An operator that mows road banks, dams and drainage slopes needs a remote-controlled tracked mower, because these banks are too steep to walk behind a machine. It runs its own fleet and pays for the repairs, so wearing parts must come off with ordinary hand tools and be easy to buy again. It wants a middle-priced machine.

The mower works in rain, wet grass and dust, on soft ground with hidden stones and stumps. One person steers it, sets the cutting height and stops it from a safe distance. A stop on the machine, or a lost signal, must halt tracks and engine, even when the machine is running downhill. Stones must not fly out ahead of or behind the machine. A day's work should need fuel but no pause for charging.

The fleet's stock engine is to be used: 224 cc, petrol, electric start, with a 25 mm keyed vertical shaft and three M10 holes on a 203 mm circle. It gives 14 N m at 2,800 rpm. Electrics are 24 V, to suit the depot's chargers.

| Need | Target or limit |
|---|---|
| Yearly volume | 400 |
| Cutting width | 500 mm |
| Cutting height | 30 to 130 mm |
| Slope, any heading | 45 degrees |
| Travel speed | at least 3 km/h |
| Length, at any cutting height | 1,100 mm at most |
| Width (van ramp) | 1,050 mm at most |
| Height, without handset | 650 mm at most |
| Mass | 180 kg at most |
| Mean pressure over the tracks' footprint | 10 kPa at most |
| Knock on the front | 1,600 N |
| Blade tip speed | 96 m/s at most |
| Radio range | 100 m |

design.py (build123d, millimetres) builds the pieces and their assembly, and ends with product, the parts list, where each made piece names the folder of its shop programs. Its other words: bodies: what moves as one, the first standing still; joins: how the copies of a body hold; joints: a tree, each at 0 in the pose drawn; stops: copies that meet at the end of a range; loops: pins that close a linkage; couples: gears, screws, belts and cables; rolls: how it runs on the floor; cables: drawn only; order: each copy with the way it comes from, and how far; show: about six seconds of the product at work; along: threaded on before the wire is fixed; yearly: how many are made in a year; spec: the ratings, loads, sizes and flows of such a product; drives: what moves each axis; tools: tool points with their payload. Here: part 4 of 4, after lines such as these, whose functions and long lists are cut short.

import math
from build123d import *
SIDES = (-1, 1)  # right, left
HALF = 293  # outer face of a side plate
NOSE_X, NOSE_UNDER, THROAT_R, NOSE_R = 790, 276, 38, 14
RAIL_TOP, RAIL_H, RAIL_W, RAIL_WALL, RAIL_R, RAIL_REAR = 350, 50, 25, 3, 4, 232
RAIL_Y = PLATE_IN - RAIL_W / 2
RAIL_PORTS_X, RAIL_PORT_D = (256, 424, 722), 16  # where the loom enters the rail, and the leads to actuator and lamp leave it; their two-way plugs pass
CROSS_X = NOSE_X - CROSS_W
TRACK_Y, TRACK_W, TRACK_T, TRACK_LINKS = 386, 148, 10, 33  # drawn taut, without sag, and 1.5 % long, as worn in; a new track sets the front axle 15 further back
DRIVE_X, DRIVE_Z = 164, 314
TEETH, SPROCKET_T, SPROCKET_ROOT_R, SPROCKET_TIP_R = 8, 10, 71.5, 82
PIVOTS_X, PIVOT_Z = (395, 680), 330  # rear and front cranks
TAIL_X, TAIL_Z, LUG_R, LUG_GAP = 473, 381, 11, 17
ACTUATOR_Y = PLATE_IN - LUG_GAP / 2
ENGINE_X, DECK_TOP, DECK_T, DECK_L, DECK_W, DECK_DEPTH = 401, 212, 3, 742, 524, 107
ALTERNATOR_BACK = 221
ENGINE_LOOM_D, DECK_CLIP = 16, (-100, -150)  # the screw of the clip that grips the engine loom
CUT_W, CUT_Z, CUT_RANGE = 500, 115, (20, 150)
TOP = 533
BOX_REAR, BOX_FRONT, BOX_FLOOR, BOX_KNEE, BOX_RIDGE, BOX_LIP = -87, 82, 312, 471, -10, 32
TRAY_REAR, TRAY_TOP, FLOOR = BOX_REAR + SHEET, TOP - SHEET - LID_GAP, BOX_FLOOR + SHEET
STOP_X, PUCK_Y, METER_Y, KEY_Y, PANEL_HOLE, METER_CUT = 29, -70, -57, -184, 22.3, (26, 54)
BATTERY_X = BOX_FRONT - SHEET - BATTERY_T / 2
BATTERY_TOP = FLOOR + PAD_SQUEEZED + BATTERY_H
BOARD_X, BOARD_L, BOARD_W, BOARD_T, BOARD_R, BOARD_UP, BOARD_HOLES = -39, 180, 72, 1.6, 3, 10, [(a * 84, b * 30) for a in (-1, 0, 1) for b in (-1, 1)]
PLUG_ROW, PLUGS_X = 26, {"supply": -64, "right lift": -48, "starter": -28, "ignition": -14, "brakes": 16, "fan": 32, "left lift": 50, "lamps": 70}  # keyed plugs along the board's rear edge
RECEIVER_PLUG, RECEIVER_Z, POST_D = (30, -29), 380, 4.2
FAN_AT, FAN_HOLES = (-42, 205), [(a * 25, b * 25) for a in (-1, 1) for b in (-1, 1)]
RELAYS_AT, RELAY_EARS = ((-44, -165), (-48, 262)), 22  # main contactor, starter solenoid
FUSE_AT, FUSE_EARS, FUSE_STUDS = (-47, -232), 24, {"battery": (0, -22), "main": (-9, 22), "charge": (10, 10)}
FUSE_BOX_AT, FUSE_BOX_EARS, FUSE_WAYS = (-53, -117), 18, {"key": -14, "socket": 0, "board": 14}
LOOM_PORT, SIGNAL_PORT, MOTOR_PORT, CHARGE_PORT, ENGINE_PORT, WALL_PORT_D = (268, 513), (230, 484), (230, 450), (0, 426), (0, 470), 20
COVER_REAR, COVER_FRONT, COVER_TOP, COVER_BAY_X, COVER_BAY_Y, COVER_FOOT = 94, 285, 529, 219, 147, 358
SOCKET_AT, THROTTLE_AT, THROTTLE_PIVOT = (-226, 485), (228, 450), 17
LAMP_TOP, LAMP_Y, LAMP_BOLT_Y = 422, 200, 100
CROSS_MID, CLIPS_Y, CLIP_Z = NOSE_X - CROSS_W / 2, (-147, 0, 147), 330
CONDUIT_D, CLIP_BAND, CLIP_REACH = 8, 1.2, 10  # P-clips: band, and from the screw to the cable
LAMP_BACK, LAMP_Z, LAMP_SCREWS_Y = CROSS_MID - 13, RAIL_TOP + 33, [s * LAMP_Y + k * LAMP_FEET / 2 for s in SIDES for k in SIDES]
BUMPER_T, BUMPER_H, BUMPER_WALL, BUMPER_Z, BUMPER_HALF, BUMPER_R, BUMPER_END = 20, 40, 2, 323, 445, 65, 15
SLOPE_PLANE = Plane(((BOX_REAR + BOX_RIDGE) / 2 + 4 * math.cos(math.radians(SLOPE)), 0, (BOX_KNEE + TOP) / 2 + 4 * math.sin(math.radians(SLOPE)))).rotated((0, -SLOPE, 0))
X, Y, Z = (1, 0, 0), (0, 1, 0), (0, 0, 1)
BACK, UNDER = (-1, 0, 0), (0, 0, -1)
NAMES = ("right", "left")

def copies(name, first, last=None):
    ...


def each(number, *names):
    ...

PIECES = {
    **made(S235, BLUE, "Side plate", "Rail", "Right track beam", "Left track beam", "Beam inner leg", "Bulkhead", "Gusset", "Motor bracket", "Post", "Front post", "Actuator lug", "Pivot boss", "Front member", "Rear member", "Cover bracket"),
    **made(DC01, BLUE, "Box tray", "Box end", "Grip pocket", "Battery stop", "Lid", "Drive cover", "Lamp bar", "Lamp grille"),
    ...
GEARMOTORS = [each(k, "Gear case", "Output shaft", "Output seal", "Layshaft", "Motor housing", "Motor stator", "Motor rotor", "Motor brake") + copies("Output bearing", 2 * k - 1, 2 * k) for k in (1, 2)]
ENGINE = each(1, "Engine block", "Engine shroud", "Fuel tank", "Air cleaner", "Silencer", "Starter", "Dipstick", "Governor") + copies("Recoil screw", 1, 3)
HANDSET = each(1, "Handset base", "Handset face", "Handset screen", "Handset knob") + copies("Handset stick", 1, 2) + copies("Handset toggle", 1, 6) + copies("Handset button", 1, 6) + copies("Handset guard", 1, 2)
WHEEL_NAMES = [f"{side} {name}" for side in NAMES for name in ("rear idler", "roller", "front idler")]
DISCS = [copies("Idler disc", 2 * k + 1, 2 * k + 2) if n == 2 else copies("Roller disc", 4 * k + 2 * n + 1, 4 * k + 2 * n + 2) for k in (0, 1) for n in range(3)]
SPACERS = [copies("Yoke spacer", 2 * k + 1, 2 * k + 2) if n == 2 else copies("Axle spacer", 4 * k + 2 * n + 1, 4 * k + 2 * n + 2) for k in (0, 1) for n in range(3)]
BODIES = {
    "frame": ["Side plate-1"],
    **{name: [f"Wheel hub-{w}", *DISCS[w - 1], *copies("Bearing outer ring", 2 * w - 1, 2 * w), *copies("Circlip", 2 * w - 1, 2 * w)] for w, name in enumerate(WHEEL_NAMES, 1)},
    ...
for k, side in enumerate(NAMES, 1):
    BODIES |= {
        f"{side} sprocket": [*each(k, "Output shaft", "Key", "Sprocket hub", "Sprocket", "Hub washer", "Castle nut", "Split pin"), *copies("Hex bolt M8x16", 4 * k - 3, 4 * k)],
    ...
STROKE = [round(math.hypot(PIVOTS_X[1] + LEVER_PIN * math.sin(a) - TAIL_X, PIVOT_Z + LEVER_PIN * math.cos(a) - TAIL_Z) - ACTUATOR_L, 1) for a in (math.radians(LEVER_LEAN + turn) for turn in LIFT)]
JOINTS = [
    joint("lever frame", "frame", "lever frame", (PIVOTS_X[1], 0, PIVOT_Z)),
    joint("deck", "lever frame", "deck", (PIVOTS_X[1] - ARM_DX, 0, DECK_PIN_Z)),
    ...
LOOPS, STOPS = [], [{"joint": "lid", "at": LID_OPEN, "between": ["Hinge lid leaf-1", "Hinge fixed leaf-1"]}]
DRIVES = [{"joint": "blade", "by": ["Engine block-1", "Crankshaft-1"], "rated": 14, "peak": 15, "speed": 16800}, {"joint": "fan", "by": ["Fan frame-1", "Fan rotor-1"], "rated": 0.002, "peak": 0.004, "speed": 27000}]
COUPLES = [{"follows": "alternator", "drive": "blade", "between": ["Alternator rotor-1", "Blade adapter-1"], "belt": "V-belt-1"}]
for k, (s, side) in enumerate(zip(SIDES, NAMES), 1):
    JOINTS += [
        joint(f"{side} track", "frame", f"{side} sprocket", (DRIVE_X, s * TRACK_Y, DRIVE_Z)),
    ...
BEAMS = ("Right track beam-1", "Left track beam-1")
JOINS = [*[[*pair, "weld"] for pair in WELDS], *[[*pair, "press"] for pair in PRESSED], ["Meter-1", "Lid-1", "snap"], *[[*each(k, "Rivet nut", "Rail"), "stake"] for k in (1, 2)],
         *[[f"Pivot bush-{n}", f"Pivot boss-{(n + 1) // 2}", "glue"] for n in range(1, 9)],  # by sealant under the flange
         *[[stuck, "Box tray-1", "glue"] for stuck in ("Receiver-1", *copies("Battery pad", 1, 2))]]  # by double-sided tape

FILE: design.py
def put(names, way=None, travel=400, **more):
    return {"put": [names] if isinstance(names, str) else list(names), **({"from": list(way), "travel": travel} if way else {}), **more}


def group(name, *steps):
    return {"group": name, "steps": list(steps)}


def both(name, travel=400, inside=False, number=lambda k: k):
    """The right and the left copy, each from its own side."""
    return [put(f"{name}-{number(k)}", (0, -s if inside else s, 0), travel) for k, s in zip((1, 2), SIDES)]


def side_frame(k, s):
    out, inner = (0, s, 0), (0, -s, 0)
    return group(f"side {k}", put(BEAMS[k - 1]), put(f"Bulkhead-{k}", UNDER, 100), put(f"Beam inner leg-{k}", UNDER, 100), put(f"Side plate-{k}", inner, 50), put(copies("Gusset", 3 * k - 2, 3 * k), out, 170),
                 put(f"Rail-{k}", inner, 50), put(copies("Pivot boss", 2 * k - 1, 2 * k), inner, 50), put(f"Actuator lug-{k}", Z, 60),
                 put(f"Motor bracket-{k}", out, 50), put([*copies("Post", 2 * k - 1, 2 * k), f"Front post-{k}"], inner, 50))


def wheel_steps(w, s):
    ends = ((0, s, 0), (0, -s, 0))
    return group(WHEEL_NAMES[w - 1], put(f"Wheel hub-{w}"), *[put(one, way, 40) for one, way in zip(DISCS[w - 1], ends)],
                 put(each(2 * w - 1, "Bearing outer ring", "Bearing inner ring"), ends[0], 40), put(f"Circlip-{2 * w - 1}", ends[0], 20), put(f"Bearing spacer-{w}", ends[1], 90),
                 put(each(2 * w, "Bearing outer ring", "Bearing inner ring"), ends[1], 40), put(f"Circlip-{2 * w}", ends[1], 20), *[put(one, way, 30) for one, way in zip(SPACERS[w - 1], ends)])


def undercarriage(k, s):
    """All but the rear idler, which goes in with the track."""
    out, inner = (0, s, 0), (0, -s, 0)
    return [*[wheel_steps(w, s) for w in (3 * k - 1, 3 * k)], group(f"yoke {k}", put(f"Tension yoke-{k}"), put(f"Yoke plate-{k}", X, 130), put(f"Weld nut-{k}", BACK, 20)),
            put(f"@yoke {k}", UNDER, 100), put(f"Thrust nut-{2 * k - 1}", UNDER, 100), put(f"Thrust nut-{2 * k}", UNDER, 100), put(f"Tension screw-{k}", path=[[-105, 0, 0], [0, 0, -100]]),
            *[put(f"@{WHEEL_NAMES[w]}", UNDER, 180) for w in (3 * k - 2, 3 * k - 1)], put(copies("Axle bolt", 3 * k - 1, 3 * k), out, 150), put(copies("Axle nut", 3 * k - 1, 3 * k), inner, 50)]


def track_steps(k, s):
    """The endless track is worked on while the tensioner is slack and the rear idler, still without its bolt, lies 45 forward in the beam; then the idler is drawn back and bolted."""
    rear = 3 * k - 2
    return [wheel_steps(rear, s), put(f"@{WHEEL_NAMES[rear - 1]}", path=[[45, 0, 0], [0, 0, -180]]), put(f"Track-{k}", in_place="wound"), put(f"Axle bolt-{rear}", (0, s, 0), 150), put(f"Axle nut-{rear}", (0, -s, 0), 50)]


def lift_pins(k, s):
    """Hangs the deck, and links the rear crank to the lever frame."""
    out, inner = (0, s, 0), (0, -s, 0)
    link, deck = (2 * k - 1, 2 * k), (2 * k + 3, 2 * k + 4)
    return [put(copies("Washer M8", *deck), inner, 25), put(copies("Flange bolt M8x25", 2 * k + 1, 2 * k + 2), inner, 30), put(copies("Lock nut M8", *deck), path=[[0, s * 14, 0], [0, 0, 12]]),
            put(f"Flange bolt M8x25-{k}", out, 60), put(f"Rod bolt-{k}", out, 100), put(copies("Link bush", *link), inner, 30), put(f"Lift link-{k}", inner, 30),
            put(copies("Washer M8", *link), inner, 25), put(copies("Lock nut M8", *link), inner, 25)]


ORDER = [
    *[side_frame(k, s) for k, s in zip((1, 2), SIDES)],
    group("box", put("Box tray-1"), put(copies("Clinch nut M5", 1, 10) + copies("Standoff", 1, 6), UNDER, 40),
          put(copies("Clinch nut M5", 11, 12) + ["Clinch nut M6-1"], X, 20), put(copies("Clinch nut M5", 13, 16), BACK, 20), put(["Grip pocket-1", *copies("Battery stop", 1, 4)], Z, 240), *both("Box end", 30),
          *[step for k in (1, 2) for step in (group(f"bracket {k}", put(f"Cover bracket-{k}"), put(f"Clinch nut M6-{k + 1}", UNDER, 40)), put(f"@bracket {k}", X, 60))]),
    put("@side 1"), put(["Front member-1", "Rear member-1"], Y, 50), put("@side 2", Y, 50), put("@box", Z, 300),
    put(copies("Wall grommet", 1, 6), X, 20), put(copies("Rail grommet", 1, 5) + copies("Rivet nut", 1, 2), Z, 20),
    put(copies("Loom clip", 1, 3), path=[[-10, 0, 0], [0, 0, 220]]), put(copies("Screw M4x8", 5, 7), path=[[-25, 0, 0], [0, 0, 220]]),
    *[step for k, s in zip((1, 2), SIDES) for step in undercarriage(k, s)],
    *[step for k, s in zip((1, 2), SIDES) for step in (
        put(GEARMOTORS[k - 1], path=[[0, -s * 145, 0], [0, 0, 320]]), put(copies("Flange bolt M8x20", 4 * k - 3, 4 * k), (0, s, 0), 200), put(f"Key-{k}", (-s, 0, 0), 30),
        group(f"sprocket {k}", put(f"Sprocket hub-{k}"), put(f"Sprocket-{k}", (0, -s, 0), 50), put(copies("Hex bolt M8x16", 4 * k - 3, 4 * k), (0, s, 0), 30)),
        put(f"@sprocket {k}", (0, s, 0), 120), put(f"Hub washer-{k}", (0, s, 0), 60), put(f"Castle nut-{k}", (0, s, 0), 60), put(f"Split pin-{k}", Z, 60),
        put([f"Pivot bush-{n}" for n in (4 * k - 3, 4 * k - 1)], (0, s, 0), 30), put([f"Pivot bush-{n}" for n in (4 * k - 2, 4 * k)], (0, -s, 0), 30), put(copies("Pivot sleeve", 2 * k - 1, 2 * k), (0, s, 0), 50))],
    put(each(1, "Gland M20", "Gland M25"), X, 20), put(each(1, "Gland nut M20", "Gland nut M25"), BACK, 20),
    group("levers", put("Cross tube-1"), *both("Front crank", 80), *both("Outer lever", 40), *both("Tube plug", 30)),
    *[group(f"rib {k}", put(f"Side rib-{k}"), put(copies("Clinch nut M6", 3 * k + 1, 3 * k + 3), Z, 60)) for k in (1, 2)],
    group("deck", put("Deck-1"), put("Clinch nut M5-17", UNDER, 120), put(copies("Deck lug", 1, 4), Z, 60), put(copies("Cross rib", 1, 2), UNDER, 120), put("@rib 1", UNDER, 120), put("@rib 2", UNDER, 120),
          put(copies("Flap carrier", 1, 2), UNDER, 120), *[step for n, s in enumerate(2 * SIDES, 1) for step in (put(f"Skirt screw-{n}", (0, s, 0), 30), put(f"Lock nut M6-{n + 8}", (0, -s, 0), 15))],
          put("Engine loom clip-1", Z, 60), put("Screw M5x8-17", Z, 60),
          put([*ENGINE, "Crankshaft-1"], Z, 120), put(copies("Flange bolt M10x20", 1, 3), UNDER, 130), put(each(1, "Alternator", "Alternator rotor"), Z, 320), put(copies("Flange bolt M8x16", 1, 2), UNDER, 130),
          put("Key-3", X, 30), put("Blade adapter-1", UNDER, 110), put("V-belt-1", in_place="wound"),  # endless: laid on with the alternator slid forward
          put("Belt cover-1", UNDER, 80), put(copies("Flange bolt M6x12", 7, 12), UNDER, 80), put("Blade-1", UNDER, 60), put(copies("Hex bolt M8x16", 9, 10), UNDER, 60), put("Blade washer-1", UNDER, 60), put("Blade bolt-1", UNDER, 70),
          put(copies("Flap", 1, 2), UNDER, 120), put(copies("Flap strip", 1, 2), UNDER, 120), put(copies("Flange bolt M6x20", 1, 4), BACK, 60), put(copies("Flange bolt M6x20", 5, 8), X, 60),
          put(copies("Lock nut M6", 1, 4), X, 30), put(copies("Lock nut M6", 5, 8), BACK, 30),
          put([f"Link bush-{n}" for n in (5, 6)], (0, -1, 0), 20), put([f"Link bush-{n}" for n in (7, 8)], Y, 20)),
    *[step for k, s in zip((1, 2), SIDES) for step in (
        group(f"actuator {k}", put(each(k, "Actuator body", "Actuator tube", "Actuator rod")), put(each(k, "Tail sleeve", "Rod sleeve"), (0, s, 0), 50)),
        put(f"@actuator {k}", Z, 200), put(f"Tail bolt-{k}", (0, -s, 0), 50), put(f"Lock nut M8-{k + 8}", (0, s, 0), 30))],
    put(copies("Rear crank", 1, 2), UNDER, 360), put("@levers", path=[[0, 0, 45], [300, 0, 140]]),
    *[step for k, s in zip((1, 2), SIDES) for step in (put(f"Pivot washer-{k}", (0, s, 0), 30), put(copies("Pivot bolt", 2 * k - 1, 2 * k), (0, s, 0), 90), put(copies("Pivot nut", 2 * k - 1, 2 * k), (0, -s, 0), 30))],
    put("@deck", UNDER, 480), *[step for k, s in zip((1, 2), SIDES) for step in lift_pins(k, s)],
    *[step for k, s in zip((1, 2), SIDES) for step in (put(f"Motor controller-{k}", Z, 220), put(copies("Flange bolt M5x10", 2 * k - 1, 2 * k), (0, s, 0), 30))],
    put("Receiver-1", path=[[-15, 0, 0], [0, 0, 180]]), put(copies("Battery pad", 1, 2) + each(1, "Control board", "Main contactor", "Starter solenoid", "Main fuse", "Fuse box"), Z, 240), put(each(1, "Fan frame", "Fan rotor"), Z, 240),
    put(each(1, "Filter frame", "Filter mat"), UNDER, 40), put(copies("Screw M4x40", 1, 4), UNDER, 50), put(copies("Screw M3x6", 1, 6) + copies("Lock nut M4", 1, 4) + copies("Screw M5x8", 5, 12), Z, 240),
    put(copies("Battery", 1, 2), path=[[-4, 0, 0], [0, 0, 240]]), put(copies("Battery strap", 1, 2), Z, 240), put(copies("Screw M5x8", 13, 14), Z, 240), put(copies("Screw M5x8", 15, 16), BACK, 180),
    group("lid", put("Lid-1"), put("Stop disc-1", Z, 20), put(each(1, "Stop body", "Stop head"), Z, 60), put("Panel nut-1", UNDER, 60), put("Aerial-1", Z, 30), put("Aerial nut-1", UNDER, 30),
          put(each(1, "Key switch body", "Key switch knob"), tuple(SLOPE_PLANE.z_dir), 60), put("Panel nut-2", tuple(-SLOPE_PLANE.z_dir), 60), put("Meter-1", tuple(SLOPE_PLANE.z_dir), 30),
          *[put(each(k, "Hinge fixed leaf", "Hinge lid leaf"), Z, 50) for k in (1, 2)], put(copies("Screw M5x8", 1, 4), UNDER, 30)),
    put("@lid", Z, 260), put(copies("Screw M5x10", 1, 4), X, 60), put("Lid screw-1", BACK, 30),
    *[step for k, s in zip((1, 2), SIDES) for step in track_steps(k, s)],
    *[put(each(k, "Lamp body", "Lamp lens"), Z, 120) for k in (1, 2)], put(copies("Flange bolt M6x12", 3, 6), UNDER, 60),
    group("lamp bar", put("Lamp bar-1"), put(copies("Lamp grille", 1, 2), X, 20)), put("@lamp bar", Z, 120), put(copies("Flange bolt M10x20", 4, 5), Z, 100), put(copies("Lock nut M10", 5, 6), UNDER, 60),
    group("bumper", put("Bumper-1"), put(copies("Bumper sleeve", 1, 4), BACK, 30)), put("@bumper", X, 120), put(copies("Bumper bolt", 1, 4), X, 60), put(copies("Lock nut M10", 1, 4), path=[[-17, 0, 0], [0, 0, -50]]),
    group("cover", put("Drive cover-1"), put("Charge socket-1", X, 30), put(each(1, "Throttle bracket", "Throttle lever"), X, 30), put(copies("Screw M4x8", 1, 4), BACK, 20)),
    put("@cover", path=[[6, 0, 0], [0, 0, 220]]), put(copies("Flange bolt M6x12", 1, 2) + copies("Flange bolt M6x16", 1, 2), Z, 220), put(HANDSET, Z, 100),
]

RED_LEAD, BLACK_LEAD, BOARD_TOP = "red plastic", "black rubber", BOX_FLOOR + BOARD_UP + BOARD_T


def cable(d, finish, *points):
    """A lead through points (x, y, z) on the frame, or (body, x, y, z); a last item gives its heading where the neighbours don't."""
    marks = [(p[0], p[1:4], p[4:]) if isinstance(p[0], str) else ("frame", p[:3], p[3:]) for p in points]
    ways = [Vector(heading[0]) if heading else (Vector(marks[min(k + 1, len(marks) - 1)][1]) - Vector(at)).normalized() + (Vector(at) - Vector(marks[max(k - 1, 0)][1])).normalized()
            if 0 < k < len(marks) - 1 else Vector(marks[min(k + 1, len(marks) - 1)][1]) - Vector(marks[max(k - 1, 0)][1]) for k, (_, at, heading) in enumerate(marks)]
    return {"d": d, "finish": finish, "through": [[body, list(at), [round(v, 3) for v in way.normalized()]] for (body, at, _), way in zip(marks, ways)]}


def plug(name, way=Z):
    return BOARD_X - PLUG_ROW, PLUGS_X[name], BOARD_TOP, way


def port(place, s=1, dy=0):
    return BOX_FRONT - 1, s * place[0] + dy, place[1], X


def post(y, way=Z):
    return BATTERY_X - 18, y, BATTERY_TOP + 6, way


def stud(k, s, way):
    return RELAYS_AT[k][0], RELAYS_AT[k][1] + s * 12, FLOOR + 72, way


def fuse_tab(name, end, way):
    """A fuse's feed (end -1) or its outlet (end 1)."""
    return FUSE_BOX_AT[0] + 9 * end, FUSE_BOX_AT[1] + FUSE_WAYS[name], FLOOR + 26, way


def main_fuse(name, way):
    return FUSE_AT[0] + FUSE_STUDS[name][0], FUSE_AT[1] + FUSE_STUDS[name][1], FLOOR + 30, way


def on_slope(x, y, depth):
    return ("lid", *(round(v, 1) for v in SLOPE_PLANE.from_local_coords((x, y, -depth))))


def stop_chain(k):
    """From the lid's loom through one pole of the key switch and one contact of the stop button, and back."""
    up, z = SLOPE_PLANE.z_dir, 496 + 3 * k
    return [cable(3, RED_LEAD, LID_FORK, ("lid", -4, -130, 480 + 2 * k), ("lid", 3 * k - 8, -184, 455 + 2 * k), (*on_slope(5 * k, KEY_Y - 3, 42), tuple(up))),
            cable(3, RED_LEAD, (*on_slope(5 * k, KEY_Y + 3, 42), tuple(-up)), ("lid", -8, -150, 470 + 2 * k), ("lid", -6, -60, z + 3), ("lid", STOP_X - 9, -3, z, X)),
            cable(3, RED_LEAD, ("lid", STOP_X - 9, 3, z, BACK), ("lid", -6, -15, z + 3), LID_FORK)]


def along_rail(s, name, way):
    """From a plug on the board through the box's wall into the rail; way -1 or 1 keeps two leads side by side."""
    entry, rail, y = RAIL_PORTS_X[0] + 2 * way, s * RAIL_Y, s * (LOOM_PORT[0] - 3)
    low = (RAIL_TOP - RAIL_H + 9, X)
    return [plug(name), (-66, s * 80, 400 + 3 * way), (-55, s * 135, 445 + 3 * way), (-35, s * 235, 496 + 3 * way), (20, y, LOOM_PORT[1] + 2.5 * way, X), (BOX_FRONT - 1, y, LOOM_PORT[1] + 2.5 * way, X),
            (200, y, 503 + 3 * way), (entry - 4, rail, 450), (entry, rail, 370, UNDER), (entry, rail, RAIL_TOP - 10, UNDER), (entry + 34, rail + 3 * way, *low), (PIVOTS_X[0] + 8, rail + 3 * way, *low)]


def side_cables(s, side):
    rail, wall = s * RAIL_Y, s * (HALF - 40)
    return [
        cable(9, RED_LEAD if s > 0 else BLACK_LEAD, (25, wall, MOTOR_PORT[1], (0, -s, 0)), (55, s * 231, MOTOR_PORT[1]), port(MOTOR_PORT, s), (122, s * 226, MOTOR_PORT[1], X)),  # three phases
        cable(7, BLACK_LEAD, (25, wall, SIGNAL_PORT[1], (0, -s, 0)), (55, s * 231, SIGNAL_PORT[1]), port(SIGNAL_PORT, s), (99, s * 255, 480), (97, s * 281, 440), (97, s * 278, 400), (97, s * 240, 374), (103, s * 165, 366),
              (112, s * 134, 369), (129, s * 130, 385)),  # Hall sensors and brake
        cable(4, BLACK_LEAD, plug("brakes"), (-62, 16 + s * 30, 415), (-50, s * 170, 440), (-25, s * 225, 445), (-5, wall, 445, (0, s, 0))),
        cable(3, BLACK_LEAD, (BOX_FRONT - 17, s * 6, RECEIVER_Z + 10, BACK), (0, s * 10, 420), (-20, s * 60, 455), (-22, s * 200, 465), (-5, wall, 465, (0, s, 0))),  # speed pulses
        cable(4, BLACK_LEAD, *along_rail(s, f"{side} lift", -1), (RAIL_PORTS_X[1], rail, RAIL_TOP - 10, Z)),
        cable(CONDUIT_D, BLACK_LEAD, (RAIL_PORTS_X[1], rail, RAIL_TOP - 10, Z), (RAIL_PORTS_X[1], rail, RAIL_TOP + 12, Z), (436, s * ACTUATOR_Y, 406),
              (f"{side} actuator", TAIL_X + 2, s * ACTUATOR_Y, TAIL_Z + 46, X)),  # the actuator's lead, in its conduit
    ]


# Supply rails
#   24 V battery rail, 175 A: two 12 V 20 Ah blocks in series behind a 175 A fuse, on 25 mm2 leads; charged at the socket through a 7.5 A fuse
#   28 V charge rail, 50 A: from the alternator through its own 60 A fuse to the battery's side of the main fuse, so that it feeds nothing without the battery
#   24 V drive rail, 160 A peak: from the 200 A contactor, whose coil runs through a 5 A fuse, one pole of the key switch and one contact of the stop button; it feeds both motor controllers and the starter solenoid
#   24 V board rail, 7 A: from the battery rail through a 10 A fuse, the key switch's second pole and the stop button's second contact, and a 7.5 A fuse on the board; nothing joins it to the drive rail
#   5 V, 0.1 A: from the board's regulator, for its processor and the receiver; the controllers' pulse leads carry no supply
# Loads and inputs
#   track motors, 40 A, 80 A peak: a controller each, phase cable 3 x 6 mm2; their Hall sensors and brakes (0.6 A, relay K4) by the signal cable; speed pulses from the receiver
#   actuators, 1.5 A each: reversing relays K1 and K5; lamps, 0.5 A each: relay K6 and a 2 A fuse of their own; each by a lead with its own two-way plug inside a rail, and a loom from lamp to lamp
#   starter: its solenoid, by relay K2; ignition: earthed by K3's rest contact; both by the engine loom; fan, 0.08 A: board rail
#   stop button and key switch: open the contactor and cut the board rail, so that the drives lose power and pulses, the brakes close and the ignition is earthed, even while the motors generate downhill
#   board plugs, JST, so that no lead fits a socket of another circuit: supply VH 4, brakes VH 3, either lift VH 2, receiver XH 7, starter XH 4, ignition XH 3, lamps XH 2, fan PH 2
#   meter and aerial: lid leads, which run along the hinge
#   returns: controllers, board and engine loom go to the battery's minus; the alternator is strapped to the engine, and the socket returns at the right controller
LID_FORK, BOX_FORK, SOCKET_FORK = ("lid", 0, -62, 508), (-30, -150, 450), (-20, -264, 508)
LOOM_ROOT = (0, *ENGINE_PORT)
CABLES = [
    cable(10, RED_LEAD, post(-194), (0, -200, 510), (-40, -235, 470), main_fuse("battery", UNDER)),
    cable(10, BLACK_LEAD, post(-42), (45, -25, 510), (58, 0, 510), (45, 25, 510), post(42, UNDER)),
    cable(10, RED_LEAD, main_fuse("main", Z), (-56, -216, 395), (-50, -198, 416), stud(0, -1, UNDER)),
    cable(7, RED_LEAD, stud(0, 1, Z), (-30, -170, 425), (-12, -222, 420), (10, 40 - HALF, 405, (0, -1, 0))),
    cable(7, RED_LEAD, stud(0, 1, Z), (-36, -115, 418), (-30, 150, 420), (-12, 222, 412), (10, HALF - 40, 405, Y)),
    cable(7, RED_LEAD, stud(0, 1, Z), (-44, -115, 428), (-46, 215, 425), stud(1, -1, UNDER)),
    *[cable(4, RED_LEAD, main_fuse("main", Z), (-68, -198, 385), (-68, -155, 385), fuse_tab(name, -1, UNDER)) for name in FUSE_WAYS],
    cable(4, RED_LEAD, fuse_tab("board", 1, Z), (-34, -108, 400), BOX_FORK),
    cable(4, RED_LEAD, BOX_FORK, (-48, -104, 420), (-63, -74, 380), plug("supply", UNDER)),
    cable(7, BLACK_LEAD, post(194), (22, 212, 510), (10, 234, 490), (0, HALF - 40, 478, Y)),
    cable(7, BLACK_LEAD, post(194), (0, 175, 510), (-14, 100, 490), (-14, -150, 490), (-12, -225, 484), (0, 40 - HALF, 480, (0, -1, 0))),
    cable(4, BLACK_LEAD, post(194), (0, 185, 505), (-35, 100, 450), (-64, -50, 385), plug("supply", UNDER)),
    cable(3, BLACK_LEAD, plug("fan"), (-66, 50, 360), (-46, 120, 345), (FAN_AT[0], FAN_AT[1] - 30, FLOOR + 15, Y)),
    cable(3, BLACK_LEAD, plug("starter"), (-70, 0, 385), (-72, 190, 380), (RELAYS_AT[1][0], RELAYS_AT[1][1] - 21, FLOOR + 50, Y)),
    cable(4, BLACK_LEAD, (BOARD_X - RECEIVER_PLUG[1], RECEIVER_PLUG[0], BOARD_TOP, Z), (-10, 18, 360), (20, 0, 372), (BOX_FRONT - 17, 0, RECEIVER_Z - 8, X)),
    cable(7, RED_LEAD, main_fuse("charge", Z), (-20, -204, 388), (-14, -120, 400), (-12, -30, 420), (25, 0, CHARGE_PORT[1]), port(CHARGE_PORT), (BOX_FRONT + 32, *CHARGE_PORT, X),
          (175, -8, 426), (215, -50, 422), (185, -100, 416), (135, -95, 412), (124, -55, 404), (160, -32, 392), ("deck", ENGINE_X - ALTERNATOR_BACK + 4, -29, DECK_TOP + 114, UNDER)),  # in a loop, for the lift
    cable(7, BLACK_LEAD, ("deck", ENGINE_X - ALTERNATOR_BACK + 57, 0, DECK_TOP + 40, X), ("deck", ENGINE_X - 128, 0, DECK_TOP + 30), ("deck", ENGINE_X - 94, 0, DECK_TOP + 25, X)),
    cable(4, BLACK_LEAD, plug("ignition"), (-55, -8, 410), LOOM_ROOT),
    cable(7, RED_LEAD, stud(1, 1, Z), (-42, 245, 440), (-30, 100, 474), LOOM_ROOT),
    cable(7, BLACK_LEAD, post(194), (5, 165, 514), (-8, 60, 500), LOOM_ROOT),
    cable(ENGINE_LOOM_D, BLACK_LEAD, (*LOOM_ROOT, X), port(ENGINE_PORT), (BOX_FRONT + 34, *ENGINE_PORT, X), (168, -20, 458), (182, -58, 412), (150, -88, 342), ("deck", 108, -118, 278), ("deck", 114, -172, 232),
          ("deck", 175, -190, 223), ("deck", ENGINE_X + DECK_CLIP[0], DECK_CLIP[1] + CLIP_REACH + ENGINE_LOOM_D / 2, DECK_TOP + CLIP_BAND + ENGINE_LOOM_D / 2, X), ("deck", 372, -130, 222, X),
          ("deck", ENGINE_X + 22, -120, DECK_TOP + 62, Z)),  # starter, earth and ignition in one sheath, with slack between gland and clip for the lowest cut
    cable(3, RED_LEAD, fuse_tab("key", 1, Z), (-30, -126, 400), BOX_FORK),
    cable(3, RED_LEAD, BOX_FORK, (-22, -122, 410), (-30, -115, 378), (RELAYS_AT[0][0], RELAYS_AT[0][1] + 21, FLOOR + 50, (0, -1, 0))),
    cable(3, BLACK_LEAD, (RELAYS_AT[0][0] - 8, RELAYS_AT[0][1] + 21, FLOOR + 50, Y), (-62, -105, 365), plug("supply", UNDER)),
    cable(3, BLACK_LEAD, BOX_FORK, (-45, -100, 425), (-62, -70, 385), plug("supply", UNDER)),
    cable(8, BLACK_LEAD, BOX_FORK, (-24, -205, 445), (-10, -230, 485), (25, -240, 508), (62, -205, 514, Y), ("lid", 66, -50, 521, (0.4, 1, 0.3)), ("lid", 45, -22, 520, BACK), LID_FORK),  # both stop chains and the meter
    *[lead for k in SIDES for lead in stop_chain(k)],
    cable(3, BLACK_LEAD, (*on_slope(0, METER_Y, 16), tuple(-SLOPE_PLANE.z_dir)), ("lid", -15, -60, 488), LID_FORK),
    cable(2, BLACK_LEAD, ("lid", STOP_X, PUCK_Y, TOP - 12, UNDER), ("lid", 32, -105, 510), ("lid", 52, -152, 518, X), ("lid", 70, -135, 523, (-0.5, 1, -0.4)), (68, -22, 500, (0, 0.5, -1)), (68, -20, 430),
          (BOX_FRONT - 9, -8, RECEIVER_Z + 23, UNDER)),
    cable(4, RED_LEAD, fuse_tab("socket", 1, Z), (-40, -135, 420), (-42, -235, 480), SOCKET_FORK),
    cable(4, BLACK_LEAD, (-8, 40 - HALF, 480, Y), (-22, -240, 492), SOCKET_FORK),
    cable(6, RED_LEAD, SOCKET_FORK, (20, -272, 514), port(LOOM_PORT, -1, -4), (110, -278, 511), (190, -255, 500), (COVER_FRONT - 16, *SOCKET_AT, X)),  # two cores
    cable(5, BLACK_LEAD, (COVER_FRONT + 4, THROTTLE_AT[0] - 11, THROTTLE_AT[1], (0, -1, 0)), (305, 180, 435), (305, 180, 370), ("deck", 318, 190, 290), ("deck", 355, 195, 265), ("deck", 388, 182, 315),
          ("deck", ENGINE_X - 12, 134, DECK_TOP + 143, (0, -1, 0))),  # throttle wire, in a loop for the lift
    cable(4, BLACK_LEAD, *along_rail(1, "lamps", 1), (PIVOTS_X[1] + 14, RAIL_Y + 3, RAIL_TOP - RAIL_H + 9, X), (RAIL_PORTS_X[2], RAIL_Y, RAIL_TOP - 10, Z), (RAIL_PORTS_X[2], RAIL_Y, RAIL_TOP + 3, Z),
          (730, 266, 372), (738, 236, 383), (LAMP_BACK, LAMP_Y + 3, LAMP_Z, (1, -1, 0))),
    cable(CONDUIT_D, BLACK_LEAD, (LAMP_BACK, -LAMP_Y, LAMP_Z, BACK), (CROSS_X - 10, 12 - LAMP_Y, 362), *[(CROSS_X - CLIP_BAND - CONDUIT_D / 2, y, CLIP_Z + CLIP_REACH + CONDUIT_D / 2, Y) for y in CLIPS_Y],
          (CROSS_X - 10, LAMP_Y - 12, 362), (LAMP_BACK, LAMP_Y, LAMP_Z, X)),  # from lamp to lamp
    *[lead for s, side in zip(SIDES, NAMES) for lead in side_cables(s, side)],
]

product = {
    "name": "Radio-controlled tracked slope mower", "yearly": 400,
    "pieces": PIECES, "bodies": BODIES, "joins": JOINS, "joints": JOINTS, "loops": LOOPS, "couples": COUPLES, "stops": STOPS, "drives": DRIVES,
    "rolls": {"along": list(X), "wheels": []},
    "tools": [{"on": "Blade-1", "at": [ENGINE_X, 0, CUT_Z], "payload_kg": 0}],
    "cables": CABLES, "order": ORDER,
    "show": [{"move": {"right lift": 0.8 * STROKE[0], "blade": 720}, "seconds": 1.5},
             {"move": {"right track": 720, "left track": 720, "roll": round(2 * math.tau * (SPROCKET_ROOT_R + TRACK_T / 2)), "blade": 3600, "fan": 3600}, "seconds": 3, "steady": True},
             {"move": {"right lift": STROKE[1], "blade": 4320}, "seconds": 1.5}],
    "spec": {"grams": 160000, "size": [915, 920, None], "volts": 24,
             "loads": [*[{"joint": f"{side} track", "newton_metres": 110} for side in NAMES], {"joint": "blade", "newton_metres": 15},
                       {"on": "Sprocket-1", "newtons": 1700, "way": [-0.43, 0, -0.9], "at": [DRIVE_X, -TRACK_Y, DRIVE_Z]},  # both runs of a track, at peak torque
                       {"on": "Bumper-1", "newtons": 1600, "way": list(BACK), "at": [NOSE_X + BUMPER_T, 0, BUMPER_Z]}]},
}
